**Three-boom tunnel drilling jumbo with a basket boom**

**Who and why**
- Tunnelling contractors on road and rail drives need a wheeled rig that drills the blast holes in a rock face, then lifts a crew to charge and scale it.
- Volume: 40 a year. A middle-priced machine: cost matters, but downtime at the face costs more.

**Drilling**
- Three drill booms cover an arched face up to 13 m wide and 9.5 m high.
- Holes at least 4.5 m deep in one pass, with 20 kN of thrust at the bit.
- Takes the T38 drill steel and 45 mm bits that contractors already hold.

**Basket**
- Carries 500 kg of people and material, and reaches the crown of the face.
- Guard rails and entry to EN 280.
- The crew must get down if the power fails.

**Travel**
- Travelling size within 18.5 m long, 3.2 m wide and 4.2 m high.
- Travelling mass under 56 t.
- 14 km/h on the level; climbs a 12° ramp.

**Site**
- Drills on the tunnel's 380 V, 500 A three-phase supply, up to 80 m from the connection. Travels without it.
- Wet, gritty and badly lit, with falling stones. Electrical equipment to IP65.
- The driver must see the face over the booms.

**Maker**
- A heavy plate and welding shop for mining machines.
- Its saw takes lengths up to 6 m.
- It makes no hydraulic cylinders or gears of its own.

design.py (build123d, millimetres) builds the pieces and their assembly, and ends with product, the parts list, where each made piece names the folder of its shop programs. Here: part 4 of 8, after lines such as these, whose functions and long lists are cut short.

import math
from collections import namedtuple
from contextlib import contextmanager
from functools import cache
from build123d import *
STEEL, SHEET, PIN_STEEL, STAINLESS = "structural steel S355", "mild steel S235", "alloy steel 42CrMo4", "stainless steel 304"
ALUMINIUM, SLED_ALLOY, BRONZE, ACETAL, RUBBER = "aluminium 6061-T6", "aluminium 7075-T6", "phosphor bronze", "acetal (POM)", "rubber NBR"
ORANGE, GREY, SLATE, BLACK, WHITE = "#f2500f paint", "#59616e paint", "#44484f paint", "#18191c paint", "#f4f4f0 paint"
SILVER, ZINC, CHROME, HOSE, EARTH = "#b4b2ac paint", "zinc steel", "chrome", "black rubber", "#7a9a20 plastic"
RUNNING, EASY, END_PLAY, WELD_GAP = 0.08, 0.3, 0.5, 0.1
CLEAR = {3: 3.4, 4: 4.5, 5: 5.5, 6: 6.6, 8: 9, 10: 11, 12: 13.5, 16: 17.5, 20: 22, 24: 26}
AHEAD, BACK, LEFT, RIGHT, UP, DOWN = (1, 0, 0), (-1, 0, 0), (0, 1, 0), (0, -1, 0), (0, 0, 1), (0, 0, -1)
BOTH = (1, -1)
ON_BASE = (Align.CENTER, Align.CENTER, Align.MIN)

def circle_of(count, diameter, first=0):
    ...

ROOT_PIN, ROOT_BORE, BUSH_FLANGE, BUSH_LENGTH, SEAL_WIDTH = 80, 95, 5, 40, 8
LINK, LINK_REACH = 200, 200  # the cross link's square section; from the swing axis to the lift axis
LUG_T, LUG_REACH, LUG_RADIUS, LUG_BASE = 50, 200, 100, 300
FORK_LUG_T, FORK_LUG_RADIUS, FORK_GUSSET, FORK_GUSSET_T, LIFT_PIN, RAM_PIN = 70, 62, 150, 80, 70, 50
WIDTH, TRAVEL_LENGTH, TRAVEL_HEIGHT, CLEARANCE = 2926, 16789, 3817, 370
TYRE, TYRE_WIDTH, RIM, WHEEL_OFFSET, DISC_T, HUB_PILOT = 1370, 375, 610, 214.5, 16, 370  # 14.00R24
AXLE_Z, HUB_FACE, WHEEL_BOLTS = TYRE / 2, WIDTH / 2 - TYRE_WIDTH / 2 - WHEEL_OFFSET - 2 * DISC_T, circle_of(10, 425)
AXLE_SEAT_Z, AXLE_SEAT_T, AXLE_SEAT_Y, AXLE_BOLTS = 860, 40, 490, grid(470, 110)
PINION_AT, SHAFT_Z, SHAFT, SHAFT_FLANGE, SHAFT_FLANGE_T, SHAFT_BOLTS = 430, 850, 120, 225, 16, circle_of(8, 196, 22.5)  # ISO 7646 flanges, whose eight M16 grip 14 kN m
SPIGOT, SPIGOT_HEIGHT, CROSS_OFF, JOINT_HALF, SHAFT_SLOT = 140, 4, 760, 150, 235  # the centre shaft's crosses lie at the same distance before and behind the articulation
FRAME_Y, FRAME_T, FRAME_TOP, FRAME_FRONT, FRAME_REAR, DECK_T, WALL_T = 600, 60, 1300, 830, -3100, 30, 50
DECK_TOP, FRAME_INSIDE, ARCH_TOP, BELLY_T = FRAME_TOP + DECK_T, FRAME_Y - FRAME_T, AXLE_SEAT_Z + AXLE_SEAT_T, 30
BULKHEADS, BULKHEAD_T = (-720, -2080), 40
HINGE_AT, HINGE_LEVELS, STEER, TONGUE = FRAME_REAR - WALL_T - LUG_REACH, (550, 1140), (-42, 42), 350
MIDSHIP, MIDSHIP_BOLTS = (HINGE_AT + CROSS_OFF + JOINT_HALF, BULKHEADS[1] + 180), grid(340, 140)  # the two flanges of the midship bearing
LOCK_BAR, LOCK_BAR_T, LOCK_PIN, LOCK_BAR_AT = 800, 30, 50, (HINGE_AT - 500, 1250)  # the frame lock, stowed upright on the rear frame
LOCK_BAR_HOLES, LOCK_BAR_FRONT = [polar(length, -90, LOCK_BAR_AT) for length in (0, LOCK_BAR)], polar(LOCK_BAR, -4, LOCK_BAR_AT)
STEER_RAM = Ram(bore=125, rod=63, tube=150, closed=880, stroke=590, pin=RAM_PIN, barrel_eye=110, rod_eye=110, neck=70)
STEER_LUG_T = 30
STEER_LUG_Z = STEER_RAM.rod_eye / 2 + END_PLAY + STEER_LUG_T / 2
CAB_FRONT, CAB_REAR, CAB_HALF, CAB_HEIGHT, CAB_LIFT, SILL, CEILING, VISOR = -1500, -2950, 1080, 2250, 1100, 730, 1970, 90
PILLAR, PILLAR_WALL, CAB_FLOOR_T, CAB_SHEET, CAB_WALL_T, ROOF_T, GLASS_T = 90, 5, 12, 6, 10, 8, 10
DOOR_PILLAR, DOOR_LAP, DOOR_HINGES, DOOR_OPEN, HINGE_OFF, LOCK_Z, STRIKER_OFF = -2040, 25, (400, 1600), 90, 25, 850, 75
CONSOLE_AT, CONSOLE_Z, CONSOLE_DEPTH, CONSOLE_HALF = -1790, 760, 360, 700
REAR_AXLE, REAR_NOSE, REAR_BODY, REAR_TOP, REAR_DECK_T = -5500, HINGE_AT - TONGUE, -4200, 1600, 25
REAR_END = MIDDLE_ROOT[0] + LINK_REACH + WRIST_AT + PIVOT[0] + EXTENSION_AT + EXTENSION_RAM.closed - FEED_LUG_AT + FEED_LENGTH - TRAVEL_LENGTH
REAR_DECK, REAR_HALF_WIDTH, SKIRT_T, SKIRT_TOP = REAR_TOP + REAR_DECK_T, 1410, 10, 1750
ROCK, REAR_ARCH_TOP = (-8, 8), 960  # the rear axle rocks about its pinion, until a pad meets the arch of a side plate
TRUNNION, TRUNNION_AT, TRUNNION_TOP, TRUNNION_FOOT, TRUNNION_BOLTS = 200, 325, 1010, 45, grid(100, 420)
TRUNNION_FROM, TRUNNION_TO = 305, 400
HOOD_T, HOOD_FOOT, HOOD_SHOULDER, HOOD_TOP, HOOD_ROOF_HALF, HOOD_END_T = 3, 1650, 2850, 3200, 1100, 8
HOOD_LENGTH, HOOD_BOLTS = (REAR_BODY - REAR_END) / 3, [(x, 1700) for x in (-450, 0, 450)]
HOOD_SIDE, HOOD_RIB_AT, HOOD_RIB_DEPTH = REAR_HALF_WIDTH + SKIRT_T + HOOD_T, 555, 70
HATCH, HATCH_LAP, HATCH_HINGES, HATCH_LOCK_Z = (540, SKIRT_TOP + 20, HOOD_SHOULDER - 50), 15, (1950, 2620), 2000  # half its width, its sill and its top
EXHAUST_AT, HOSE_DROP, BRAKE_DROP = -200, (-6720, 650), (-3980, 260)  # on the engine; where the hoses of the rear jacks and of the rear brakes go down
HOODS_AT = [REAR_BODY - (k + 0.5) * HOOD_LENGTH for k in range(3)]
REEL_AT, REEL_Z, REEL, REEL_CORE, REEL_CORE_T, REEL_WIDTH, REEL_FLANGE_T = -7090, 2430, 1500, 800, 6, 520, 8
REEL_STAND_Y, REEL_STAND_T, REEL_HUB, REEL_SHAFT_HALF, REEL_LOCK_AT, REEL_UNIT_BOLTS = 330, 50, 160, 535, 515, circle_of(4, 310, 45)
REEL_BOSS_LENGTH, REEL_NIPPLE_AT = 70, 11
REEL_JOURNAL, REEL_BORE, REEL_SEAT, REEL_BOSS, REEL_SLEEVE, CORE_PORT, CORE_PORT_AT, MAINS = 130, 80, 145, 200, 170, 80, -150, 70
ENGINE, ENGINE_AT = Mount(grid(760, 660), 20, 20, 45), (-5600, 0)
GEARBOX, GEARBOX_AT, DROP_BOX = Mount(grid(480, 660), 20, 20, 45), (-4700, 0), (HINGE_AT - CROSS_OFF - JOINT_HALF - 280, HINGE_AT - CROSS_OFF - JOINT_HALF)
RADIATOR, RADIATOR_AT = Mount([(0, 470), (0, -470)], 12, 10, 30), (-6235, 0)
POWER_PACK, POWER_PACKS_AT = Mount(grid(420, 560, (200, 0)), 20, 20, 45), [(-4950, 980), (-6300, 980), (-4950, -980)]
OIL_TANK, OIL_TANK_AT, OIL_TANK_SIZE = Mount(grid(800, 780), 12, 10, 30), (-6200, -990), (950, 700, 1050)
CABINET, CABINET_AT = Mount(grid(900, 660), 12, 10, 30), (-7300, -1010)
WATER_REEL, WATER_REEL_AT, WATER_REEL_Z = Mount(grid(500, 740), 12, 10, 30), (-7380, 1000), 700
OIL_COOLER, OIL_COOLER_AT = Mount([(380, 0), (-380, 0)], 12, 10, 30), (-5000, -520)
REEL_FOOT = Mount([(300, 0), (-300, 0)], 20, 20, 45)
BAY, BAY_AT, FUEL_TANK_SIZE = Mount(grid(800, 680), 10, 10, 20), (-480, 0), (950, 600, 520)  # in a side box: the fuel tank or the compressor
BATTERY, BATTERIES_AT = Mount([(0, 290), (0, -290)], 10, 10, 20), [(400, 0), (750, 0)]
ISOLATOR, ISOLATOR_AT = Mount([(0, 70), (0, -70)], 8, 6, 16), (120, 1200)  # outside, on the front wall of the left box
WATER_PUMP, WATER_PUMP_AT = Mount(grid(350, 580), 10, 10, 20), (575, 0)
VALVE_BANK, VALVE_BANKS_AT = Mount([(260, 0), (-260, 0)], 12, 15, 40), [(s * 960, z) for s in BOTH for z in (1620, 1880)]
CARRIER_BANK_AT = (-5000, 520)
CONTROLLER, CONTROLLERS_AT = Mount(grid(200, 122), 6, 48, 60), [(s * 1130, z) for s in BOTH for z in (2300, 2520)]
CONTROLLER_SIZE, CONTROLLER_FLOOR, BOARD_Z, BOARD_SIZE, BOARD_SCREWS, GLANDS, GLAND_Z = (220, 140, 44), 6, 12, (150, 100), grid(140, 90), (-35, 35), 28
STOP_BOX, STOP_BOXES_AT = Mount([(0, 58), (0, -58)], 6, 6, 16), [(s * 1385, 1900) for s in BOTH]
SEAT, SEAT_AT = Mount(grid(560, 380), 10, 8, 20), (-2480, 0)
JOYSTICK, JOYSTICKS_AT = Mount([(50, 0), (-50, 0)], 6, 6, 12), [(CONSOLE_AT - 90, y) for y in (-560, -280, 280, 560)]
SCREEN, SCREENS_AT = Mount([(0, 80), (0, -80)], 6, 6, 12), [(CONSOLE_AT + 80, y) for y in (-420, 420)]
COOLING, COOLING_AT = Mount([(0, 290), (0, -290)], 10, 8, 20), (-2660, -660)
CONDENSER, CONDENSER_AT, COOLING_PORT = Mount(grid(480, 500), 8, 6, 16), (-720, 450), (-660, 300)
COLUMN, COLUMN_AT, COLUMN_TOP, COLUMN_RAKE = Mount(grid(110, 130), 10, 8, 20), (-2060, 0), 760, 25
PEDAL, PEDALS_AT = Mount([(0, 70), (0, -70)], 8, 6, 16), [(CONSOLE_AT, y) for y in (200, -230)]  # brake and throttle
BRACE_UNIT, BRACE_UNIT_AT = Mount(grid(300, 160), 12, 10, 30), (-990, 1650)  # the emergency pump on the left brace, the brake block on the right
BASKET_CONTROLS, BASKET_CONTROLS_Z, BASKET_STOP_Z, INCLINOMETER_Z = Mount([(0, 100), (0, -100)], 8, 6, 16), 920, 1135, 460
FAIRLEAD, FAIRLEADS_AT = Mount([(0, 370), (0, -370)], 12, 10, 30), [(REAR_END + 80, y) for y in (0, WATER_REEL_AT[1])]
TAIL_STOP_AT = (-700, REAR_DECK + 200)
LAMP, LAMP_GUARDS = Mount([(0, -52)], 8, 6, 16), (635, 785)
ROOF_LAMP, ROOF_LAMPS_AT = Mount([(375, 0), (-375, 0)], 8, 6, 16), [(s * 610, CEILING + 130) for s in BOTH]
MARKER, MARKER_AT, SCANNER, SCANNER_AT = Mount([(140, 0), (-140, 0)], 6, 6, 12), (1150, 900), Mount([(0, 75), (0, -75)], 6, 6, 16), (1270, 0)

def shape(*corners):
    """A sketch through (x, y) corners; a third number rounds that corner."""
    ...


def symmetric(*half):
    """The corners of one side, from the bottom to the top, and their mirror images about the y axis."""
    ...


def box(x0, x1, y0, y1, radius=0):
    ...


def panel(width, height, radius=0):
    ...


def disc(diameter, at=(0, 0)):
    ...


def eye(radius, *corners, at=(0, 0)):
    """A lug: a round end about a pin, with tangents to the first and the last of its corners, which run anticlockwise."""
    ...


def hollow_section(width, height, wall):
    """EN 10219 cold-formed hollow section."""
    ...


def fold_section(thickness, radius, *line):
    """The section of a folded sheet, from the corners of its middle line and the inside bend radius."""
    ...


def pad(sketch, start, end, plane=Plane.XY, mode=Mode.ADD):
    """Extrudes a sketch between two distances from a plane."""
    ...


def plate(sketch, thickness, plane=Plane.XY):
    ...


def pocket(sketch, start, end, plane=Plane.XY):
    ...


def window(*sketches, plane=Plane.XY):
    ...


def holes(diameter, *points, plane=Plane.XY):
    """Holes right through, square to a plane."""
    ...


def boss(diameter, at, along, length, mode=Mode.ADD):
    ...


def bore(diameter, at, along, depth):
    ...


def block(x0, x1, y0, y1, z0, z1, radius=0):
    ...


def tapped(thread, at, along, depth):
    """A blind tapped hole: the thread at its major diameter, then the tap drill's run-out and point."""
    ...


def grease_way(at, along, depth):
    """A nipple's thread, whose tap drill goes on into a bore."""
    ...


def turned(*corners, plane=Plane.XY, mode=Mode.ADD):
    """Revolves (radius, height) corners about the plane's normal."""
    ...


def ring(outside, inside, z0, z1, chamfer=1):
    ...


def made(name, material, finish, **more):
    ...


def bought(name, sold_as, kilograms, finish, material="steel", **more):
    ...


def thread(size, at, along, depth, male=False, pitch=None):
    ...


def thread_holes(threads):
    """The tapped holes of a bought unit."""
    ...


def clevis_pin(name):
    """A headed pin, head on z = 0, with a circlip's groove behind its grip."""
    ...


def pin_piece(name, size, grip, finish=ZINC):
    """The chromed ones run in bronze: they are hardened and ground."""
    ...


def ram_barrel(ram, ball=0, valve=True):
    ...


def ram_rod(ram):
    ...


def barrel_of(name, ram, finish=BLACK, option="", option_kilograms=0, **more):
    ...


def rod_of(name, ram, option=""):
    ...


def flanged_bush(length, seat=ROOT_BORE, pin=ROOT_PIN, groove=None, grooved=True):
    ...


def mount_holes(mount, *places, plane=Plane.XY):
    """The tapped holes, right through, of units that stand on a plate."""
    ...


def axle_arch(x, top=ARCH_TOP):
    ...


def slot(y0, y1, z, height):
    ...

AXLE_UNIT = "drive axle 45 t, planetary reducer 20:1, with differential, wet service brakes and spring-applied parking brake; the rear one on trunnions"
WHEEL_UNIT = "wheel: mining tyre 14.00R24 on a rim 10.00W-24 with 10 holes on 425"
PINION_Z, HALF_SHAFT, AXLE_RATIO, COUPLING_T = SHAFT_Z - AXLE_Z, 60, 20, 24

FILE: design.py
HUB_THREADS = [thread(24, (x, y, 0), DOWN, 40) for x, y in WHEEL_BOLTS]


def coupling_threads(*faces):
    """faces: each as its x, and the way into the coupling."""
    return [thread(16, (x, y, z), way, COUPLING_T) for x, way in faces for y, z in SHAFT_BOLTS]


def coupling(x, way):
    """A tapped flange, with a recess for a shaft's spigot."""
    boss(SHAFT_FLANGE, (x, 0, 0), way, COUPLING_T)
    bore(SPIGOT + 0.04, (x, 0, 0), way, SPIGOT_HEIGHT + 1)
    thread_holes(coupling_threads((x, way)))


def axle_housing(mounts):
    """mounts: adds the pads or journals that it hangs by."""
    face, nose = HUB_FACE - 44, COUPLING_T + END_PLAY - PINION_AT
    with BuildPart() as part:
        plate(panel(260, 270, 40), 2 * 780, Plane.XZ)
        turned((0, -220), (200, -220), (300, -90), (300, 90), (200, 220), (0, 220), plane=Plane.XZ)
        pad(box(-110, 110, -110, PINION_Z + 110, 100), 0.5 - TRUNNION_FROM, -100, Plane.YZ)
        boss(TRUNNION, (nose, 0, PINION_Z), AHEAD, -nose)
        for s in BOTH:
            turned((0, 760), (215, 760), (235, 790), (235, face), (100, face), (100, face + 160), (130, face + 160), (130, face + 220), (0, face + 220), plane=Plane((0, 0, 0), z_dir=(0, s, 0)))
        mounts()
        holes(HALF_SHAFT + 2, (0, 0), plane=Plane.XZ)
        bore(410, (0, -55, 0), LEFT, 110)
        bore(HALF_SHAFT + 0.1, (nose, 0, PINION_Z), AHEAD, -nose)
        bore(100, (nose + 60, 0, PINION_Z), AHEAD, 41)
    return part.part


@bought("Axle housing", AXLE_UNIT, 1250, BLACK)
def make_axle_housing():
    def seats():
        top = AXLE_SEAT_Z - AXLE_Z
        for s in BOTH:
            block(-280, 280, s * AXLE_SEAT_Y - 85, s * AXLE_SEAT_Y + 85, top - 45, top, 15)
            holes(CLEAR[24], *((x, s * AXLE_SEAT_Y + y) for x, y in AXLE_BOLTS))
    return axle_housing(seats)


@bought("Rocking axle housing", AXLE_UNIT, 1230, BLACK)
def make_rocking_axle_housing():
    def journals():
        boss(TRUNNION + 20, (0, 0, PINION_Z), AHEAD, TRUNNION_FROM - END_PLAY)
        boss(TRUNNION, (0, 0, PINION_Z), AHEAD, TRUNNION_TO)
        lean, rise = math.radians(ROCK[1]), REAR_ARCH_TOP - SHAFT_Z
        for s in BOTH:
            top = [(s * y, PINION_Z + (rise - y * math.sin(lean)) / math.cos(lean)) for y in (FRAME_INSIDE - 20, FRAME_Y + 20)]
            plate(shape(*top, *((y, 100) for y, _ in reversed(top))), 200, Plane.YZ)
    return axle_housing(journals)


@bought("Axle trunnion", AXLE_UNIT, 55, BLACK)
def make_axle_trunnion():
    """About the pinion's axis, with its greased bush."""
    top = TRUNNION_TOP - SHAFT_Z
    with BuildPart() as part:
        block(TRUNNION_AT - 75, TRUNNION_TO, -250, 250, top - TRUNNION_FOOT, top, 15)
        pad(disc(TRUNNION + 80) + box(-140, 140, 0, top), TRUNNION_FROM, TRUNNION_TO, Plane.YZ)
        holes(TRUNNION + 0.2, (0, 0), plane=Plane.YZ)
        holes(CLEAR[24], *((TRUNNION_AT + x, y) for x, y in TRUNNION_BOLTS))
    return part.part


@bought("Axle pinion", AXLE_UNIT, 20, "steel", threads=coupling_threads((-PINION_AT, AHEAD)))
def make_axle_pinion():
    nose = COUPLING_T - PINION_AT
    with BuildPart() as part:
        coupling(-PINION_AT, AHEAD)
        boss(HALF_SHAFT, (nose, 0, 0), AHEAD, -nose - 2)
        boss(99, (nose + 61, 0, 0), AHEAD, 40)
    return part.part


@bought("Wheel hub", AXLE_UNIT, 220, BLACK, threads=HUB_THREADS)
def make_wheel_hub():
    """With its half shaft and its side of the differential."""
    r, shaft, crown = (HUB_PILOT - EASY) / 2, HALF_SHAFT / 2, HALF_SHAFT / 2 + 1 - HUB_FACE
    with BuildPart() as part:
        turned((100.05, -43.5), (240, -43.5), (240, 0), (r, 0), (r, 230), (r - 30, 265), (0, 265), (0, crown), (200, crown), (200, crown + 20), (shaft, crown + 20), (shaft, 176.5), (130.05, 176.5), (130.05, 115.5), (100.05, 115.5))
        thread_holes(HUB_THREADS)
    return part.part


@bought("Wheel rim", WHEEL_UNIT, 105, GREY)
def make_wheel_rim():
    r, half, face = RIM / 2, 135, WHEEL_OFFSET + DISC_T
    with BuildPart() as part:
        turned((r - 14, -half - 14), (r + 45, -half - 14), (r + 45, -half), (r, -half), (r, half), (r + 45, half), (r + 45, half + 14), (r - 6, half + 14),
               (262, face), (HUB_PILOT / 2, face), (HUB_PILOT / 2, WHEEL_OFFSET), (250, WHEEL_OFFSET), (r - 14, half))
        holes(CLEAR[24], *WHEEL_BOLTS)
    return part.part


@bought("Tyre", WHEEL_UNIT, 175, HOSE, "rubber")
def make_tyre():
    r, half, bead = TYRE / 2, TYRE_WIDTH / 2, 135
    wall = [(RIM / 2, bead), (RIM / 2 + 50, bead), (470, half, 120), (r - 70, half), (r, half - 25, 25)]
    with BuildPart() as part:
        turned(*wall, *((c[0], -c[1], *c[2:]) for c in reversed(wall)))
        for s in BOTH:
            with Locations(Pos(0, 0, s * (half / 2 + 30))):
                with PolarLocations(r, 18, start_angle=5 + 5 * s):
                    Box(70, 55, half, mode=Mode.SUBTRACT)
    return part.part


YOKE_IN, YOKE_OUT, CROSS_PIN, YOKE_EYE, SPLINE, SLIP = 54, 78, 40, 30, 80, 130
CENTRE_SHAFT = f"cardan shaft 9 kN m with two 25 degree joints and {SLIP} mm of slip, {2 * (CROSS_OFF + JOINT_HALF)} long"
MIDSHIP_UNIT = "flanged midship bearing 9 kN m, with two sealed roller bearings and a coupling at each end"


def shaft_flange(at, way):
    boss(SHAFT_FLANGE, (at, 0, 0), way, SHAFT_FLANGE_T)
    boss(SPIGOT, (at, 0, 0), -Vector(way), SPIGOT_HEIGHT)
    holes(CLEAR[16], *SHAFT_BOLTS, plane=Plane.YZ.offset(at))


def prop_shaft(start, end):
    with BuildPart() as part:
        boss(SHAFT, (start, 0, 0), AHEAD, end - start)
        for at, s in ((start, 1), (end, -1)):
            shaft_flange(at, (s, 0, 0))
            for plane in (Plane.XY, Plane.XZ):
                plate(disc(2 * YOKE_EYE, (at + s * JOINT_HALF, 0)), 2 * YOKE_OUT, plane)
    return part.part


@bought("Front prop shaft", "cardan shaft 9 kN m with two joints and slip, long", 62, BLACK)
def make_front_prop_shaft():
    return prop_shaft(MIDSHIP[1], -PINION_AT)


@bought("Rear prop shaft", "cardan shaft 9 kN m with two joints and slip, short", 42, BLACK)
def make_rear_prop_shaft():
    return prop_shaft(REAR_AXLE + PINION_AT, DROP_BOX[0])


MIDSHIP_SEAT, MIDSHIP_T = BULKHEADS[1] - BULKHEAD_T / 2, 25


@bought("Midship bearing case", MIDSHIP_UNIT, 45, BLACK)
def make_midship_bearing_case():
    rear, front = MIDSHIP[0] + COUPLING_T + 40, MIDSHIP[1] - COUPLING_T - 40
    with BuildPart() as part:
        turned((40.05, rear), (90, rear), (90, front), (40.05, front), (40.05, front - 39.5), (60.05, front - 39.5), (60.05, rear + 39.5), (40.05, rear + 39.5), plane=Plane.YZ)
        pad(panel(400, 200, 25) - disc(170), MIDSHIP_SEAT - MIDSHIP_T, MIDSHIP_SEAT, Plane.YZ)
        holes(CLEAR[16], *MIDSHIP_BOLTS, plane=Plane.YZ)
    return part.part


@bought("Midship bearing shaft", MIDSHIP_UNIT, 38, "steel", threads=coupling_threads(*zip(MIDSHIP, (AHEAD, BACK))))
def make_midship_bearing_shaft():
    rear, front = MIDSHIP[0] + COUPLING_T, MIDSHIP[1] - COUPLING_T
    with BuildPart() as part:
        turned((0, rear), (40, rear), (40, rear + 80), (60, rear + 80), (60, front - 80), (40, front - 80), (40, front), (0, front), plane=Plane.YZ)
        for x, way in zip(MIDSHIP, (AHEAD, BACK)):
            coupling(x, way)
    return part.part


def yoke_ears(reach):
    """About a cross at the origin, whose pin stands along Z."""
    for s in BOTH:
        pad(eye(YOKE_EYE, (reach, -YOKE_EYE), (reach, YOKE_EYE)) - disc(CROSS_PIN + 0.1), s * YOKE_IN, s * YOKE_OUT)


def tube_yoke():
    yoke_ears(JOINT_HALF)
    boss(2 * YOKE_OUT + 12, (JOINT_HALF - 20, 0, 0), AHEAD, 30)


@bought("Joint yoke", CENTRE_SHAFT, 9, BLACK)
def make_joint_yoke():
    with BuildPart() as part:
        shaft_flange(JOINT_HALF, BACK)
        yoke_ears(JOINT_HALF - 5)
    return part.part


@bought("Joint cross", CENTRE_SHAFT, 3.5, "steel")
def make_joint_cross():
    with BuildPart() as part:
        for plane in (Plane.XY, Plane.XZ):
            plate(disc(CROSS_PIN), 2 * YOKE_OUT, plane)
            plate(disc(CROSS_PIN + 8), 2 * YOKE_IN - 2 * END_PLAY, plane)
    return part.part


SPLINE_END, SPLINE_REACH = 2 * CROSS_OFF - JOINT_HALF - 10 - SLIP, 600  # from the rear cross to the tube's mouth; from the front cross to the spline's tail


@bought("Middle prop shaft", CENTRE_SHAFT, 32, BLACK)
def make_middle_prop_shaft():
    tail = 2 * CROSS_OFF - SPLINE_REACH
    with BuildPart() as part:
        tube_yoke()
        boss(SHAFT, (JOINT_HALF, 0, 0), AHEAD, SPLINE_END - JOINT_HALF)
        pocket(disc(SPLINE + 0.1), tail - SLIP, SPLINE_END, Plane.YZ)
        pocket(panel(SPLINE + 20.1, 20.1), tail - SLIP, tail + 110, Plane.YZ)
    return part.part


@bought("Slip spline", CENTRE_SHAFT, 22, "steel")
def make_slip_spline():
    with BuildPart() as part:
        tube_yoke()
        boss(SPLINE, (JOINT_HALF, 0, 0), AHEAD, SPLINE_REACH - JOINT_HALF)
        pad(panel(SPLINE + 20, 20), SPLINE_REACH - 100, SPLINE_REACH, Plane.YZ)
    return part.part


# ================================================================ articulation and rear frame
@made("Hinge tongue", STEEL, GREY)
def make_hinge_tongue():
    """With twice the usual end play, as two of them go between welded lugs."""
    half = LINK / 2
    with BuildPart() as part:
        plate(eye(half, (120, -half), (TONGUE, -190), (TONGUE, 190), (120, half)), LINK - 2 * END_PLAY)
        holes(ROOT_PIN, (0, 0))
        holes(CLEAR[16], (0, 0), plane=Plane.XZ)
    return part.part


@made("Steering lug", STEEL, GREY)
def make_steering_lug():
    with BuildPart() as part:
        plate(eye(58, (LUG_REACH, -62), (LUG_REACH, 62)), STEER_LUG_T)
        holes(RAM_PIN, (0, 0))
    return part.part


@pin_piece("Steering pin", RAM_PIN, 2 * STEER_LUG_Z + STEER_LUG_T)
def make_steering_pin():
    return clevis_pin("Steering pin")


@barrel_of("Steering cylinder", STEER_RAM)
def make_steering_cylinder_barrel():
    return ram_barrel(STEER_RAM, valve=False)


@rod_of("Steering cylinder", STEER_RAM)
def make_steering_cylinder_rod():
    return ram_rod(STEER_RAM)


@made("Rear frame side", STEEL, GREY)
def make_rear_frame_side():
    front = REAR_NOSE - WALL_T
    with BuildPart() as part:
        plate(shape((front, CLEARANCE), (front, REAR_TOP), (REAR_END, REAR_TOP), (REAR_END, 900), (-7000, 480, 200), (REAR_AXLE - 560, 480, 60), *axle_arch(REAR_AXLE, REAR_ARCH_TOP), (REAR_AXLE + 560, CLEARANCE, 60)), FRAME_T)
        holes(LOCK_PIN + END_PLAY, *LOCK_BAR_HOLES)
    return part.part


@made("Rear frame front", STEEL, GREY)
def make_rear_frame_front():
    with BuildPart() as part:
        plate(box(-FRAME_Y, FRAME_Y, CLEARANCE, REAR_TOP), WALL_T)
        window(slot(-130, 130, SHAFT_Z, SHAFT_SLOT))
    return part.part


@made("Cross member", STEEL, GREY)
def make_cross_member():
    with BuildPart() as part:
        plate(box(-FRAME_INSIDE, FRAME_INSIDE, TRUNNION_TOP + AXLE_SEAT_T, REAR_TOP), BULKHEAD_T)
    return part.part


@made("Trunnion seat", STEEL, GREY)
def make_trunnion_seat():
    with BuildPart() as part:
        plate(panel(180, 560, 15), AXLE_SEAT_T)
        holes(24, *TRUNNION_BOLTS)
    return part.part


@made("Frame lock bar", STEEL, "#c0281e paint")
def make_frame_lock_bar():
    """Swung forward and pinned to the front frame, it holds the steering's 220 kN while men work at the articulation."""
    with BuildPart() as part:
        plate(box(-48, LOCK_BAR + 48, -48, 48, 45), LOCK_BAR_T)
        holes(LOCK_PIN + END_PLAY, (0, 0), (LOCK_BAR, 0))
    return part.part


@bought("Lock pin", f"ball lock pin {LOCK_PIN} x {LOCK_BAR_T + FRAME_T} with T handle", 2.2, ZINC)
def make_lock_pin():
    grip = LOCK_BAR_T + FRAME_T
    with BuildPart() as part:
        turned((0, 45), (12, 45), (12, 8), (32, 8), (32, 0), (LOCK_PIN / 2, 0), (LOCK_PIN / 2, -grip - 14), (LOCK_PIN / 2 - 3, -grip - 20), (0, -grip - 20))
        boss(20, (-45, 0, 45), AHEAD, 90)
        with Locations(*((s * (LOCK_PIN / 2 - 4.2), 0, -grip - 2.2) for s in BOTH)):
            Sphere(5)
    return part.part


@made("Deck bearer", STEEL, GREY)
def make_deck_bearer():
    with BuildPart() as part:
        plate(shape((FRAME_Y, 500), (1300, 500, 40), (REAR_HALF_WIDTH, 700, 40), (REAR_HALF_WIDTH, REAR_TOP), (FRAME_Y, REAR_TOP)), BULKHEAD_T)
        holes(260, (830, 1050))
    return part.part


REAR_UNITS = [(ENGINE, [ENGINE_AT]), (GEARBOX, [GEARBOX_AT]), (RADIATOR, [RADIATOR_AT]), (POWER_PACK, POWER_PACKS_AT), (OIL_TANK, [OIL_TANK_AT]), (CABINET, [CABINET_AT]),
              (WATER_REEL, [WATER_REEL_AT]), (FAIRLEAD, FAIRLEADS_AT), (OIL_COOLER, [OIL_COOLER_AT]), (VALVE_BANK, [CARRIER_BANK_AT]), (REEL_FOOT, [(REEL_AT, s * REEL_STAND_Y) for s in BOTH])]


@made("Rear deck", STEEL, GREY)
def make_rear_deck():
    half = [(REAR_NOSE, FRAME_Y), (REAR_BODY, FRAME_Y), (REAR_BODY, REAR_HALF_WIDTH), (REAR_END, REAR_HALF_WIDTH)]
    with BuildPart() as part:
        plate(shape(*half, *((x, -y) for x, y in reversed(half))), REAR_DECK_T)
        window(box(DROP_BOX[0] - 20, DROP_BOX[1] + 20, -200, 200, 30))
        holes(70, *((HOSE_DROP[0], s * HOSE_DROP[1]) for s in BOTH), BRAKE_DROP)
        for mount, places in REAR_UNITS:
            mount_holes(mount, *places)
    return part.part


@made("Rear skirt", SHEET, GREY)
def make_rear_skirt():
    with BuildPart() as part:
        plate(shape((REAR_BODY, 600, 30), (REAR_BODY, SKIRT_TOP), (REAR_END, SKIRT_TOP), (REAR_END, 1050, 30), (-6900, 600, 60), (REAR_AXLE - 800, 600, 20), (REAR_AXLE - 800, 1170, 60),
                    (REAR_AXLE - 450, 1590, 60), (REAR_AXLE + 450, 1590, 60), (REAR_AXLE + 800, 1170, 60), (REAR_AXLE + 800, 600, 20)), SKIRT_T)
        holes(8, *((at + x, z) for at in HOODS_AT for x, z in HOOD_BOLTS))
    return part.part


def hood(*roof_openings):
    y, top = REAR_HALF_WIDTH + SKIRT_T + HOOD_T / 2, HOOD_TOP - HOOD_T / 2
    with BuildPart() as part:
        plate(fold_section(HOOD_T, 20, *symmetric((y, HOOD_FOOT), (y, HOOD_SHOULDER), (HOOD_ROOF_HALF, top))), HOOD_LENGTH - 6, Plane.YZ)
        holes(CLEAR[8], *HOOD_BOLTS, plane=Plane.XZ)
        window(box(-HATCH[0], *HATCH, 30), plane=Plane.XZ)
        window(*roof_openings)
    return part.part


@made("Engine hood", SHEET, ORANGE)
def make_engine_hood():
    return hood(disc(140, (ENGINE_AT[0] + EXHAUST_AT - HOODS_AT[1], 0)), *(panel(600, 26, 12).moved(Pos(0, s * 70 * k)) for k in (2, 3, 4) for s in BOTH))


@made("Reel hood", SHEET, ORANGE)
def make_reel_hood():
    return hood()


@made("Hood rib", STEEL, ORANGE)
def make_hood_rib():
    """A portal inside each end of a hood, which stands on the skirts."""
    y, top, depth = HOOD_SIDE - HOOD_T, HOOD_TOP - HOOD_T, HOOD_RIB_DEPTH
    with BuildPart() as part:
        plate(shape(*symmetric((y, SKIRT_TOP), (y, HOOD_SHOULDER - 1, 25), (HOOD_ROOF_HALF - 1, top, 25))), HOOD_END_T)
        window(shape(*symmetric((y - depth, SKIRT_TOP - 10), (y - depth, HOOD_SHOULDER - 30, 100), (HOOD_ROOF_HALF - 30, top - depth, 100))))
    return part.part


HATCH_LOCK_AT = HOOD_END_T / 2 - HOOD_RIB_AT + STRIKER_OFF  # its striker stands on the rear rib


@made("Hood door", SHEET, ORANGE)
def make_hood_door():
    half, sill, top = HATCH
    with BuildPart() as part:
        plate(box(-half - HATCH_LAP, half + HATCH_LAP, sill - HATCH_LAP, top + HATCH_LAP, 30), CAB_SHEET)
        window(*(panel(760, 26, 12).moved(Pos(0, top - 150 - 70 * k)) for k in range(7)))  # louvres
        holes(LOCK_BUTTON + 1, (HATCH_LOCK_AT, HATCH_LOCK_Z))
    return part.part

@made("Hood end", SHEET, ORANGE)
def make_hood_end():
    y = REAR_HALF_WIDTH
    with BuildPart() as part:
        plate(shape(*symmetric((y, REAR_DECK), (y, SKIRT_TOP + 5), (y + SKIRT_T - 1, SKIRT_TOP + 5), (y + SKIRT_T - 1, HOOD_SHOULDER - 2, 30), (HOOD_ROOF_HALF - 2, HOOD_TOP - HOOD_T - 1, 30))), HOOD_END_T)
        window(box(-480, 480, REAR_DECK + 60, REAR_DECK + 825, 60))
    return part.part


@made("Tail plate", SHEET, ORANGE)
def make_tail_plate():
    """The trailing cable leaves by its large window, the water hose by its small one."""
    y = FAIRLEADS_AT[1][1]
    with BuildPart() as part:
        add(make_hood_end())
        window(box(y - 330, y + 330, REAR_DECK + 60, REAR_DECK + 240, 40))
        mount_holes(STOP_BOX, TAIL_STOP_AT)
        holes(14, TAIL_STOP_AT)
    return part.part


# ================================================================ tanks
TANK_T, FILLER_CAP = 5, 112
Pipe = namedtuple("Pipe", "size wall places filler")  # dip pipes, which reach to 60 over a tank's floor and stand 50 over its top
OIL_PIPE, FUEL_PIPE = Pipe(60, 3, [(350, 0), (300, 200), (180, 200), (-350, 200)], (-250, -100)), Pipe(22, 2, [(380, -150), (380, -90)], (-250, 205))


def tank_floor(mount, size):
    with BuildPart() as part:
        plate(panel(size[0] + 20, 2 * mount.holes[0][1] + 50, 15), mount.foot)
        holes(CLEAR[mount.size], *mount.holes)
    return part.part


def tank_shell(size, pipe):
    length, y, top = size[0], (size[1] - TANK_T) / 2, size[2] - TANK_T / 2
    with BuildPart() as part:
        plate(fold_section(TANK_T, 30, *symmetric((y, 0), (y, top))), length, Plane.YZ)
        holes(80, pipe.filler)
        holes(pipe.size + 2 * WELD_GAP, *pipe.places)
    return part.part


def tank_end(size):
    with BuildPart() as part:
        plate(shape(*symmetric((size[1] / 2, 0), (size[1] / 2, size[2], 30 + TANK_T))), TANK_T)
    return part.part


def dip_pipe(size, pipe):
    with BuildPart() as part:
        pad(disc(pipe.size) - disc(pipe.size - 2 * pipe.wall), 60, size[2] + 50)
    return part.part


@made("Oil tank pipe", SHEET, SLATE)
def make_oil_tank_pipe():
    return dip_pipe(OIL_TANK_SIZE, OIL_PIPE)


@made("Fuel tank pipe", SHEET, SLATE)
def make_fuel_tank_pipe():
    return dip_pipe(FUEL_TANK_SIZE, FUEL_PIPE)


@made("Oil tank floor", SHEET, SLATE)
def make_oil_tank_floor():
    return tank_floor(OIL_TANK, OIL_TANK_SIZE)


@made("Oil tank shell", SHEET, SLATE)
def make_oil_tank_shell():
    return tank_shell(OIL_TANK_SIZE, OIL_PIPE)


@made("Oil tank end", SHEET, SLATE)
def make_oil_tank_end():
    return tank_end(OIL_TANK_SIZE)


@made("Fuel tank floor", SHEET, SLATE)
def make_fuel_tank_floor():
    return tank_floor(BAY, FUEL_TANK_SIZE)


@made("Fuel tank shell", SHEET, SLATE)
def make_fuel_tank_shell():
    return tank_shell(FUEL_TANK_SIZE, FUEL_PIPE)


@made("Fuel tank end", SHEET, SLATE)
def make_fuel_tank_end():
    return tank_end(FUEL_TANK_SIZE)


def filler(height):
    r = FILLER_CAP / 2
    with BuildPart() as part:
        turned((36, -TANK_T), (39.8, -TANK_T), (39.8, 0), (55, 0), (55, 6), (42, 6), (42, height - 70), (r, height - 70), (r, height), (0, height), (0, height - 10), (36, height - 10))
    return part.part


@bought("Tank filler", "weld-on filler neck DN80 with breather cap and strainer", 1.6, ZINC)
def make_tank_filler():
    return filler(125)


@bought("Fuel filler", "weld-on filler neck DN80 x 375 with breather cap and strainer", 4, ZINC)
def make_fuel_filler():
    """Its cap stands over the box's lid, outboard of the cab."""
    return filler(375)


# ================================================================ cable reel: Z along its axis
@made("Reel stand", STEEL, GREY)
def make_reel_stand():
    foot = REAR_DECK + REEL_FOOT.foot - REEL_Z
    with BuildPart() as part:
        plate(eye(190, (-240, foot), (240, foot)), REEL_STAND_T)
        holes(REEL_BOSS + 2 * WELD_GAP, (0, 0))
        holes(12, *REEL_UNIT_BOLTS)
        window(shape((-130, foot + 90, 30), (130, foot + 90, 30), (90, -250, 30), (-90, -250, 30)))
    return part.part


@made("Reel foot", STEEL, GREY)
def make_reel_foot():
    with BuildPart() as part:
        plate(panel(680, 100, 15), REEL_FOOT.foot)
        holes(CLEAR[REEL_FOOT.size], *REEL_FOOT.holes)
    return part.part


@made("Reel boss", STEEL, GREY)
def make_reel_boss():
    """It stands out of the stand's inner face, to leave room for a nipple."""
    with BuildPart() as part:
        ring(REEL_BOSS, REEL_SEAT, 0, REEL_BOSS_LENGTH)
        grease_way((REEL_BOSS / 2, 0, REEL_NIPPLE_AT), BACK, (REEL_BOSS - REEL_SEAT) / 2)
    return part.part


@made("Reel bush", BRONZE, "bronze")
def make_reel_bush():
    return flanged_bush(REEL_BOSS_LENGTH - 10, REEL_SEAT, REEL_JOURNAL, REEL_NIPPLE_AT)


@made("Reel stub", STEEL, ZINC)
def make_reel_stub():
    """Hollow: the cable's inner end runs through it to the slip ring."""
    r, b, hub, root = (REEL_JOURNAL - RUNNING) / 2, REEL_BORE / 2, REEL_HUB / 2, REEL_WIDTH / 2 - 10
    shoulder, end = REEL_UNIT_FACE - REEL_BOSS_LENGTH - BUSH_FLANGE - END_PLAY, REEL_SHAFT_HALF
    with BuildPart() as part:
        turned((b + 3, root), (hub - 1, root), (hub, root + 1), (hub, shoulder), (r, shoulder), (r, end - 1), (r - 1, end), (b + 1, end), (b, end - 1), (b, root + 3))
        bore(20, (r, 0, REEL_LOCK_AT), BACK, r - b + 3)
    return part.part


@made("Reel flange", SHEET, ORANGE)
def make_reel_flange():
    with BuildPart() as part:
        plate(disc(REEL), REEL_FLANGE_T)
        holes(REEL_HUB + 2 * WELD_GAP, (0, 0))
        holes(180, *circle_of(6, 500), *circle_of(12, 1180, 15))
    return part.part


@made("Reel core", SHEET, ORANGE)
def make_reel_core():
    with BuildPart() as part:
        plate(disc(REEL_CORE) - disc(REEL_CORE - 2 * REEL_CORE_T), REEL_WIDTH)
        bore(CORE_PORT, (0, REEL_CORE / 2, CORE_PORT_AT), RIGHT, 20)  # the cable's inner end
    return part.part


@bought("Trailing cable", "100 m trailing cable 1 kV 3 x 240 + 3 x 50 mm2", 1100, HOSE, "rubber")
def make_trailing_cable():
    with BuildPart() as part:
        ring(1440, REEL_CORE, 2 - REEL_WIDTH / 2, REEL_WIDTH / 2 - 2, 20)
    return part.part


REEL_MOTOR, SLIP_RING = "hollow-shaft hydraulic gear motor 2500 N m with brake", "end-of-shaft slip ring 4 x 500 A 1 kV, with its terminals in the rotor's cap"
REEL_UNIT_FACE = REEL_STAND_Y + REEL_STAND_T / 2


def reel_unit_case(diameter):
    b = REEL_SLEEVE / 2 + 0.05
    with BuildPart() as part:
        turned((b, 0), (180, 0), (180, 15), (diameter / 2, 15), (diameter / 2, 140), (b, 140), (b, 100.5), (b + 20, 100.5), (b + 20, 39.5), (b, 39.5))
        holes(CLEAR[12], *REEL_UNIT_BOLTS)
        boss(100, (0, -115, 80), RIGHT, 165)
    return part.part


def reel_unit_sleeve(cap):
    r, b, end = REEL_SLEEVE / 2, REEL_JOURNAL / 2, REEL_SHAFT_HALF - REEL_UNIT_FACE + 1
    with BuildPart() as part:
        turned((b, 5), (r, 5), (r, 40), (r + 20, 40), (r + 20, 100), (r, 100), (r, end + cap), (0, end + cap), (0, end), (b, end))
        bore(CLEAR[20], (r, 0, REEL_LOCK_AT - REEL_UNIT_FACE), BACK, 30)
    return part.part


@bought("Reel motor case", REEL_MOTOR, 45, BLACK)
def make_reel_motor_case():
    return reel_unit_case(270)


@bought("Reel motor sleeve", REEL_MOTOR, 14, "steel")
def make_reel_motor_sleeve():
    return reel_unit_sleeve(4)


@bought("Slip ring case", SLIP_RING, 22, SILVER)
def make_slip_ring_case():
    return reel_unit_case(260)


@bought("Slip ring rotor", SLIP_RING, 14, "steel")
def make_slip_ring_rotor():
    return reel_unit_sleeve(40)


# ================================================================ bought units: each stands on its foot
def unit_foot(mount, margin):
    xs, ys = zip(*mount.holes)
    pad(box(min(xs) - margin[0], max(xs) + margin[0], min(ys) - margin[1], max(ys) + margin[1], min(margin) / 2), 0, mount.foot)
    holes(CLEAR[mount.size], *mount.holes)


POWER_UNIT = "six-cylinder diesel motor 164 kW with CAN control, starter, 24 V alternator, lagged silencer and stack, hydraulic pump, torque converter, electrically shifted transmission and drop box"
BELL_Z, ENGINE_LENGTH = 380, 1100
BELL_AT = ENGINE_AT[0] + ENGINE_LENGTH / 2


@bought("Diesel engine", POWER_UNIT, 680, SLATE)
def make_diesel_engine():
    half = ENGINE_LENGTH / 2
    with BuildPart() as part:
        unit_foot(ENGINE, (40, 40))
        pad(shape(*symmetric((160, 10), (250, 250, 40), (250, 480, 40), (150, 620, 30), (150, 950, 50))), 60 - half, half - 120, Plane.YZ)
        boss(520, (half, 0, BELL_Z), BACK, 130)  # flywheel housing
        boss(300, (-300, 0, 1060), AHEAD, 600)  # silencer
        boss(110, (EXHAUST_AT, 0, 1100), UP, HOOD_TOP - REAR_DECK - 1100)
        boss(220, (-half, 0, 600), AHEAD, 70)  # fan drive
    return part.part


@bought("Transmission", POWER_UNIT, 500, SLATE)
def make_transmission():
    rear, front = (x - GEARBOX_AT[0] + s * (COUPLING_T + END_PLAY) for x, s in zip(DROP_BOX, BOTH))
    with BuildPart() as part:
        unit_foot(GEARBOX, (40, 40))
        boss(520, (BELL_AT - GEARBOX_AT[0], 0, BELL_Z), AHEAD, 200)
        pad(box(-230, 230, 10, 680, 60), -160, front, Plane.YZ)
        pad(box(-180, 180, SHAFT_Z - REAR_DECK - 160, 100, 150), rear, front, Plane.YZ)
        holes(HALF_SHAFT + 0.1, (0, SHAFT_Z - REAR_DECK), plane=Plane.YZ)
    return part.part


@bought("Transmission output", POWER_UNIT, 20, "steel", threads=coupling_threads(*zip(DROP_BOX, (AHEAD, BACK))))
def make_transmission_output():
    with BuildPart() as part:
        boss(HALF_SHAFT, (DROP_BOX[0] + COUPLING_T, 0, 0), AHEAD, DROP_BOX[1] - DROP_BOX[0] - 2 * COUPLING_T)
        for x, way in zip(DROP_BOX, (AHEAD, BACK)):
            coupling(x, way)
    return part.part


@bought("Radiator", "engine radiator 120 kW with charge cooler and fan", 95, BLACK, "aluminium")
def make_radiator():
    with BuildPart() as part:
        unit_foot(RADIATOR, (60, 30))
        pad(box(-430, 430, 5, 1100, 20), -60, 60, Plane.YZ)
        boss(760, (60, 0, 600), AHEAD, 22)
    return part.part


@bought("Power pack", "motor-pump set: 75 kW 380 V star-delta motor, piston pump 230 bar and rotation pump", 720, "#2c4a73 paint")
def make_power_pack():
    with BuildPart() as part:
        unit_foot(POWER_PACK, (50, 45))
        block(-20, 420, -190, 190, 10, 120)
        turned((0, -640), (75, -640), (75, -500), (115, -500), (115, -260), (160, -260), (250, -110), (250, 520), (215, 640), (0, 640), plane=Plane((0, 0, 300), z_dir=AHEAD))
        block(60, 340, -130, 130, 500, 650, 20)  # terminal box
    return part.part


@bought("Oil cooler", "stainless oil-water cooler 90 kW with 10 micron return filter", 70, "stainless steel")
def make_oil_cooler():
    with BuildPart() as part:
        unit_foot(OIL_COOLER, (30, 60))
        boss(190, (-340, 0, 100), AHEAD, 680)
        boss(150, (-220, 0, 150), UP, 380)
    return part.part


@bought("Switch cabinet", "switch cabinet 380 V 500 A: earth-leakage breaker, fuses, star-delta starters with thermal relays, two-channel stop relay, 4 kVA transformer, 24 V 120 A charger, carrier controller", 420, "#c9cbc8 paint")
def make_switch_cabinet():
    with BuildPart() as part:
        unit_foot(CABINET, (90, 30))
        block(-520, 520, -290, 290, 5, 1100, 15)
        for s in BOTH:
            pad(box(s * 10, s * 500, 60, 1060, 10), 280, 302, Plane.XZ)  # doors
    return part.part


@bought("Water reel", "water hose reel with hydraulic drive and 100 m hose DN50", 360, "#2c4a73 paint")
def make_water_reel():
    """Flanges 1000, core 450, 640 between them: room for 0.40 m3, and the hose takes 0.36."""
    half = [(0, 370), (40, 370), (40, 330), (500, 330), (500, 320), (480, 320)]
    with BuildPart() as part:
        unit_foot(WATER_REEL, (40, 30))
        turned(*half, *((r, -z) for r, z in reversed(half)), plane=Plane((0, 0, WATER_REEL_Z), z_dir=LEFT))
        for s in BOTH:
            plate(eye(70, (-200, 5), (200, 5), at=(0, WATER_REEL_Z)), 20, Plane.XZ.offset(s * 360))
        boss(120, (0, -370, WATER_REEL_Z), RIGHT, 100)  # swivel and motor
    return part.part


@bought("Compressor", "screw compressor 11 kW 380 V, 2 m3/min at 8 bar, with receiver", 230, "#2c4a73 paint")
def make_compressor():
    with BuildPart() as part:
        unit_foot(BAY, (60, 25))
        boss(300, (-430, 130, 155), AHEAD, 860)
        pad(box(-290, -10, 5, 520, 40), -400, 400, Plane.YZ)
    return part.part


@bought("Water pump", "booster pump 11 kW 380 V, 333 L/min at 12 bar", 140, "#2c4a73 paint")
def make_water_pump():
    with BuildPart() as part:
        unit_foot(WATER_PUMP, (30, 30))
        turned((0, 5), (130, 5), (130, 120), (90, 140), (90, 330), (150, 350), (150, 700), (120, 740), (0, 740))
        boss(90, (0, -220, 70), LEFT, 440)
    return part.part


@bought("Battery", "starter battery 12 V 120 Ah with hold-down foot and terminal covers", 34, "black plastic", "plastic")
def make_battery():
    with BuildPart() as part:
        unit_foot(BATTERY, (95, 25))
        block(-95, 95, -255, 255, 5, 215, 10)
        for s in BOTH:
            block(s * 55 - 25, s * 55 + 25, 190, 240, 215, 233, 8)
    return part.part


@bought("Battery switch", "battery isolator switch 24 V 500 A with main fuse", 1.2, "black plastic", "plastic")
def make_battery_switch():
    with BuildPart() as part:
        unit_foot(ISOLATOR, (45, 14))
        block(-45, 45, -55, 55, 3, 90, 8)
        block(-8, 8, -35, 35, 90, 120, 4)
    return part.part


@bought("Valve bank", "load-sensing proportional valve bank, 10 sections with CAN actuators 24 V, hand levers and port relief valves, main relief 230 bar, pilot cut-off, water and air valves; "
        "for a drill boom the pushing ports are relieved at 110 bar (telescope) and 100 bar (feed extension), and the drill feed's return at 120 bar; "
        "for the basket boom the pushing ports at 80 bar (both stages) and 60 bar (canopy); for the carrier the steering at 160 bar", 62, BLACK)
def make_valve_bank():
    with BuildPart() as part:
        unit_foot(VALVE_BANK, (25, 70))
        block(-235, 235, -60, 60, 10, 130)
        with GridLocations(47, 0, 10, 1):
            with Locations((0, 0, 40)):
                Box(40, 200, 70, align=ON_BASE)
    return part.part


@bought("Stop button", "emergency stop button, two channels, 24 V, in a box IP67", 0.4, "#d8b400 plastic", "plastic")
def make_stop_button():
    with BuildPart() as part:
        unit_foot(STOP_BOX, (36, 12))
        block(-36, 36, -42, 42, 3, 60, 8)
        turned((0, 60), (14, 60), (14, 75), (22, 75), (20, 90), (0, 93))
    return part.part


@bought("Basket controls", "basket control box 24 V IP67: two three-axis CAN joysticks with enabling switches, and a switch for the emergency pump", 6, SLATE, "aluminium")
def make_basket_controls():
    with BuildPart() as part:
        unit_foot(BASKET_CONTROLS, (50, 15))
        block(-160, 160, -80, 80, 3, 170, 12)
        for s in BOTH:
            turned((0, 0), (34, 0), (26, 25), (11, 45), (11, 60), (20, 75), (22, 130, 12), (0, 135), plane=Plane((s * 100, 80, 105), z_dir=LEFT))
    return part.part


@bought("Inclinometer", "two-channel inclinometer, CAN, 24 V, IP69K", 0.4, BLACK, "aluminium")
def make_inclinometer():
    with BuildPart() as part:
        unit_foot(STOP_BOX, (36, 12))
        block(-36, 36, -40, 40, 3, 45, 8)
    return part.part


@bought("Emergency pump", "emergency lowering unit: 24 V 3 kW motor-pump, 6 L/min at 230 bar, with hand pump, relief and check valves", 26, BLACK)
def make_emergency_pump():
    with BuildPart() as part:
        unit_foot(BRACE_UNIT, (22, 22))
        block(20, 125, -60, 60, 5, 130, 8)
        boss(116, (20, 0, 68), BACK, 190)  # motor
        boss(44, (75, 0, 90), LEFT, 130)  # hand pump
    return part.part


@bought("Brake block", "dual-circuit accumulator charging valve with two 2 L accumulators, pressure switch and 24 V parking brake valve, which vents without current", 24, BLACK)
def make_brake_block():
    with BuildPart() as part:
        unit_foot(BRACE_UNIT, (22, 22))
        block(-125, 125, -60, 20, 5, 130, 8)
        for s in BOTH:
            turned((0, 0), (25, 0), (25, 20), (58, 50), (58, 230, 50), (0, 230), plane=Plane((s * 62, 20, 72), z_dir=LEFT))
    return part.part


@bought("Fairlead", "four-roller fairlead, opening 600 x 130", 38, ZINC)
def make_fairlead():
    with BuildPart() as part:
        unit_foot(FAIRLEAD, (60, 25))
        for s in BOTH:
            block(-50, 50, s * 330, s * 345, 5, 270, 4)
            boss(60, (20, s * 325, 5), UP, 265)
        for z in (45, 235):
            boss(60, (-20, -335, z), LEFT, 670)
    return part.part


def lamp_body(mount, width, height, depth):
    pad(box(-16, 16, mount.holes[0][1] - 12, 0, 6), 0, mount.foot)
    holes(CLEAR[mount.size], *mount.holes)
    block(-width / 2, width / 2, -height / 2, height / 2, 0, depth, 12)


@bought("Work lamp", "LED work lamp 24 V 40 W IP69K", 0.7, "#e6e9ea plastic", "aluminium")
def make_work_lamp():
    with BuildPart() as part:
        lamp_body(LAMP, 86, 66, 55)
    return part.part


@bought("Boom lamp", "LED work lamp 24 V 60 W IP69K", 1.1, "#b9bdc0 plastic", "aluminium")
def make_boom_lamp():
    with BuildPart() as part:
        lamp_body(LAMP, 140, 76, 60)
    return part.part


@bought("Camera", "camera 24 V 4 W IP69K in a guard", 0.9, BLACK, "aluminium")
def make_camera():
    with BuildPart() as part:
        lamp_body(LAMP, 130, 76, 80)
        boss(50, (0, 0, 80), UP, 14)
    return part.part


@bought("Roof lamp", "LED light bar 24 V 180 W IP69K", 4.5, "#e6e9ea plastic", "aluminium")
def make_roof_lamp():
    with BuildPart() as part:
        unit_foot(ROOF_LAMP, (16, 30))
        block(-355, 355, -75, 75, 0, 70, 15)
    return part.part


@bought("Marker lamp", "LED marker and indicator lamp 24 V 6 W", 0.5, "black plastic", "plastic")
def make_marker_lamp():
    with BuildPart() as part:
        unit_foot(MARKER, (14, 36))
        block(-126, 126, -36, 36, 3, 30, 10)
    return part.part


@bought("Profile scanner", "3D laser scanner 24 V 30 W IP67", 5, "#7d8a88 paint", "aluminium")
def make_profile_scanner():
    with BuildPart() as part:
        unit_foot(SCANNER, (60, 14))
        turned((0, 3), (60, 3), (60, 130, 30), (0, 130))
    return part.part


@bought("Seat", "suspension seat with belt", 38, "black plastic", "plastic")
def make_seat():
    with BuildPart() as part:
        unit_foot(SEAT, (25, 25))
        block(-150, 150, -140, 140, 5, 360, 30)
        plate(shape((240, 350, 30), (250, 480, 50), (-130, 460, 40), (-230, 1150, 45), (-340, 1140, 45), (-240, 350, 40)), 300, Plane.XZ)
        block(-200, 240, -240, 240, 360, 460, 60)
    return part.part


@bought("Joystick", "three-axis CAN joystick 24 V with boot and enabling switch", 0.6, "black plastic", "plastic")
def make_joystick():
    with BuildPart() as part:
        unit_foot(JOYSTICK, (12, 42))
        turned((0, 3), (38, 3), (30, 30), (12, 55), (12, 70), (22, 90), (25, 170, 15), (0, 175))
    return part.part


@bought("Touch screen", "15 inch panel computer 24 V 60 W with CAN, USB and mobile radio", 5, "black plastic", "plastic")
def make_touch_screen():
    with BuildPart() as part:
        unit_foot(SCREEN, (50, 15))
        block(15, 50, -40, 40, 3, 160)
        plate(shape((10, 70), (50, 60), (100, 350), (60, 360)), 380, Plane.XZ)
    return part.part


@bought("Air conditioner", "inside unit of a split cab air conditioner: evaporator, heater, fan and filter, 24 V, 4 kW of cooling", 18, "black plastic", "plastic")
def make_air_conditioner():
    with BuildPart() as part:
        unit_foot(COOLING, (160, 20))
        block(-160, 160, -260, 260, 4, 600, 30)
    return part.part


@bought("Condenser", "outside unit of a split cab air conditioner: compressor, condenser and fan, 24 V 50 A", 32, BLACK, "aluminium")
def make_condenser():
    with BuildPart() as part:
        unit_foot(CONDENSER, (30, 18))
        block(-270, 270, -230, 230, 3, 190, 20)
        boss(400, (0, 0, 190), UP, 20)  # fan guard
    return part.part


STEERING_UNIT = "steering column with wheel, two-channel CAN angle sensor and friction brake, 24 V"
COLUMN_HEAD = Pos(0, 0, COLUMN_TOP) * Rot(0, -COLUMN_RAKE, 0)


@bought("Steering column", STEERING_UNIT, 11, BLACK)
def make_steering_column():
    with BuildPart() as part:
        unit_foot(COLUMN, (18, 18))
        block(-35, 35, -40, 40, 3, COLUMN_TOP - 20, 15)
        turned((0, -70), (48, -70), (48, 70), (15.05, 70), (15.05, 40.5), (25.05, 40.5), (25.05, 19.5), (0, 19.5), plane=Plane(COLUMN_HEAD))
    return part.part


@bought("Steering wheel", STEERING_UNIT, 2, "black plastic", "plastic")
def make_steering_wheel():
    with BuildPart() as part:
        turned((0, 20), (25, 20), (25, 40), (15, 40), (15, 90), (40, 90), (40, 130), (0, 135))
        turned((145, 105, 10), (175, 105, 10), (175, 135, 10), (145, 135, 10))
        for angle in (60, 180, 300):
            pad(box(0, 155, -18, 18).rotate(Axis.Z, angle), 116, 124)
    return part.part


def pedal(width):
    with BuildPart() as part:
        unit_foot(PEDAL, (60, 14))
        block(-60, 60, -50, 50, 3, 50, 8)
        plate(shape((-80, 20), (-70, 10), (140, 150), (130, 162)), width, Plane.XZ)
    return part.part


@bought("Brake pedal", "dual-circuit hydraulic power brake valve with treadle", 6, BLACK)
def make_brake_pedal():
    return pedal(100)


@bought("Throttle pedal", "throttle pedal with two Hall sensors, CAN, 24 V", 1.2, BLACK, "aluminium")
def make_throttle_pedal():
    return pedal(70)


@bought("Drive selector", "CAN selector 24 V: forward, neutral, reverse and gear, with parking brake knob and starter key", 0.9, "black plastic", "plastic")
def make_drive_selector():
    with BuildPart() as part:
        unit_foot(JOYSTICK, (12, 42))
        block(-38, 38, -42, 42, 3, 45, 8)
        turned((0, 45), (7, 45), (7, 110), (16, 120), (16, 145, 10), (0, 145), plane=Plane((0, 18, 0)))
        boss(28, (0, -22, 45), UP, 22)
    return part.part


# ================================================================ boom controller
CONTROLLER_ROOM, CONTROLLER_WELL, CONTROLLER_CORNER, ROOM_CORNER = (184, 116), (124, 104), 10, 12
GASKET_T, CONTROLLER_LID_T, GLAND_PITCH, BOARD_THREAD = 2, 4, 1.5, 7.5
GASKET_SEAT, SEAT_CORNER, SEAT_DEPTH = (197, 129), 18.5, 1.6  # inside the screws; the lid seats on the box and squeezes the gasket by a fifth


@made("Controller box", ALUMINIUM, "aluminium")
def make_controller_box():
    length, width, height = CONTROLLER_SIZE
    with BuildPart() as part:
        pad(panel(length, width, CONTROLLER_CORNER), 0, height)
        pocket(panel(*CONTROLLER_ROOM, ROOM_CORNER), BOARD_Z, height)
        pocket(panel(*GASKET_SEAT, SEAT_CORNER), height - SEAT_DEPTH, height)
        pocket(panel(*CONTROLLER_WELL, ROOM_CORNER), CONTROLLER_FLOOR, BOARD_Z)
        holes(CLEAR[CONTROLLER.size], *CONTROLLER.holes)
        for x, y in BOARD_SCREWS:
            tapped(3, (x, y, BOARD_Z), DOWN, BOARD_THREAD)
        for x in GLANDS:
            bore(20, (x, -width / 2, GLAND_Z), LEFT, 14)
    return part.part


@made("Controller gasket", RUBBER, HOSE)
def make_controller_gasket():
    with BuildPart() as part:
        plate(panel(*(size - 2 * EASY for size in GASKET_SEAT), SEAT_CORNER - EASY) - panel(*CONTROLLER_ROOM, ROOM_CORNER), GASKET_T)
    return part.part


@made("Controller lid", ALUMINIUM, "aluminium")
def make_controller_lid():
    with BuildPart() as part:
        plate(panel(*CONTROLLER_SIZE[:2], CONTROLLER_CORNER), CONTROLLER_LID_T)
        holes(CLEAR[CONTROLLER.size], *CONTROLLER.holes)
    return part.part


BOARD_T, BOARD_CORNER, BOARD_HOLE, BOARD_PLUGS = 1.6, 3, 3.2, [(-56, -30), (22, -30)]


@made("Controller board", "FR4", "green")
def make_controller_board():
    with BuildPart() as part:
        pad(panel(*BOARD_SIZE, BOARD_CORNER), 0, BOARD_T)
        holes(BOARD_HOLE, *BOARD_SCREWS)
    return part.part


@bought("Cable gland", "cable gland M20x1.5 IP68", 0.04, "nickel", "brass", threads=[thread(20, (0, 0, 0), DOWN, 10, True, GLAND_PITCH)])
def make_cable_gland():
    with BuildPart() as part:
        with BuildSketch():
            RegularPolygon(12, 6, major_radius=False)
        extrude(amount=22)
        boss(20, (0, 0, 0), DOWN, 10)
        holes(13, (0, 0))
    return part.part


# ================================================================ cab
CAB_MIDDLE, PILLAR_Y, PILLAR_TOP = (CAB_FRONT + CAB_REAR) / 2, CAB_HALF - CAB_SHEET - PILLAR / 2, CEILING - CAB_SHEET
PILLARS_AT = (CAB_FRONT - PILLAR / 2, DOOR_PILLAR, CAB_REAR + PILLAR / 2)
LOCK_AT, LOCK_BUTTON, LOCK_REACH, STRIKER_T = PILLARS_AT[2] + PILLAR / 2 + STRIKER_OFF, 24, 60, 12
DOOR_FROM, DOOR_TO, DOOR_WINDOW = PILLARS_AT[2] + PILLAR / 2 - DOOR_LAP, DOOR_PILLAR - PILLAR / 2 + DOOR_LAP, (950, 1850)


@made("Cab floor", STEEL, BLACK)
def make_cab_floor():
    with BuildPart() as part:
        plate(box(CAB_REAR, CAB_FRONT, CAB_SHEET - CAB_HALF, CAB_HALF - CAB_SHEET), CAB_FLOOR_T)
        mount_holes(SEAT, SEAT_AT)
        mount_holes(COOLING, COOLING_AT)
        mount_holes(COLUMN, COLUMN_AT)
        mount_holes(PEDAL, *PEDALS_AT)
        holes(60, (CONSOLE_AT, 0), PEDALS_AT[0])
    return part.part


@made("Cab pillar", STEEL, BLACK)
def make_cab_pillar():
    with BuildPart() as part:
        pad(hollow_section(PILLAR, PILLAR, PILLAR_WALL), CAB_FLOOR_T, PILLAR_TOP)
    return part.part


@made("Cab ceiling", STEEL, BLACK)
def make_cab_ceiling():
    with BuildPart() as part:
        plate(box(CAB_REAR - CAB_WALL_T, CAB_FRONT + VISOR, -CAB_HALF, CAB_HALF), CAB_SHEET)
        holes(30, (CAB_FRONT - 150, 0))
    return part.part


@made("Cab roof", SHEET, BLACK)
def make_cab_roof():
    y = CAB_HALF - ROOF_T / 2
    with BuildPart() as part:
        pad(fold_section(ROOF_T, 80, *symmetric((y, CEILING), (y, CAB_HEIGHT - ROOF_T / 2))), CAB_REAR - CAB_WALL_T, CAB_FRONT + VISOR)
    return part.part


@made("Roof beam", STEEL, BLACK)
def make_roof_beam():
    y = CAB_HALF - ROOF_T
    with BuildPart() as part:
        plate(shape(*symmetric((y, CEILING), (y, CAB_HEIGHT - ROOF_T, 82))), CAB_WALL_T)
        mount_holes(ROOF_LAMP, *ROOF_LAMPS_AT)
        holes(30, (0, CEILING + 130))
    return part.part


@made("Cab front", SHEET, ORANGE)
def make_cab_front():
    with BuildPart() as part:
        plate(box(-CAB_HALF, CAB_HALF, 0, SILL), CAB_SHEET)
    return part.part


@made("Cab back", STEEL, ORANGE)
def make_cab_back():
    with BuildPart() as part:
        plate(box(-CAB_HALF, CAB_HALF, 0, PILLAR_TOP), CAB_WALL_T)
        window(*(box(s * 500, s * 950, *DOOR_WINDOW, 50) for s in BOTH))
        mount_holes(CONDENSER, CONDENSER_AT)
        holes(60, COOLING_PORT)
    return part.part


@made("Cab side", SHEET, ORANGE)
def make_cab_side():
    with BuildPart() as part:
        plate(box(DOOR_PILLAR + 30, CAB_FRONT, 0, SILL), CAB_SHEET)
    return part.part


@made("Cab door", SHEET, ORANGE)
def make_cab_door():
    with BuildPart() as part:
        plate(box(DOOR_FROM, DOOR_TO, 5, PILLAR_TOP - 5, 15), CAB_SHEET)
        window(box(DOOR_FROM + 110, DOOR_TO - 110, *DOOR_WINDOW, 50))
        holes(LOCK_BUTTON + 1, (LOCK_AT, LOCK_Z))
    return part.part


def pane(width, height):
    with BuildPart() as part:
        plate(panel(width, height, 20), GLASS_T)
    return part.part


GLASS = "laminated safety glass 10 mm"
SIDE_PANE = (CAB_FRONT - DOOR_PILLAR - 40, PILLAR_TOP - SILL - 4)
DOOR_PANE, BACK_PANE = (DOOR_TO - DOOR_FROM - 170, DOOR_WINDOW[1] - DOOR_WINDOW[0] + 50), (500, DOOR_WINDOW[1] - DOOR_WINDOW[0] + 50)


@bought("Windscreen", f"{GLASS}, windscreen", 64, "clear", "glass")
def make_windscreen():
    return pane(2 * PILLAR_Y, SIDE_PANE[1])


@bought("Side window", f"{GLASS}, side window", 15, "clear", "glass")
def make_side_window():
    return pane(*SIDE_PANE)


@bought("Door window", f"{GLASS}, door window", 15, "clear", "glass")
def make_door_window():
    return pane(*DOOR_PANE)


@bought("Back window", f"{GLASS}, back window", 12, "clear", "glass")
def make_back_window():
    return pane(*BACK_PANE)


DOOR_HINGE = "weld-on torque hinge 20 N m, with a stop and a hold-open catch at 90 degrees"
DOOR_LOCK = "weld-on slam lock with push button, inside lever and striker"


@bought("Hinge leaf", DOOR_HINGE, 0.6, BLACK)
def make_hinge_leaf():
    """About the hinge's axis: X toward the door, Y outward."""
    with BuildPart() as part:
        block(-20, 14, -HINGE_OFF, 0, -60, -END_PLAY)
        pad(disc(28), -60, -END_PLAY)
        pad(disc(14), -1, 60)
        pad(disc(20), 50.5, 60)
        block(6, 14, -HINGE_OFF, -16, -1, 50)
    return part.part
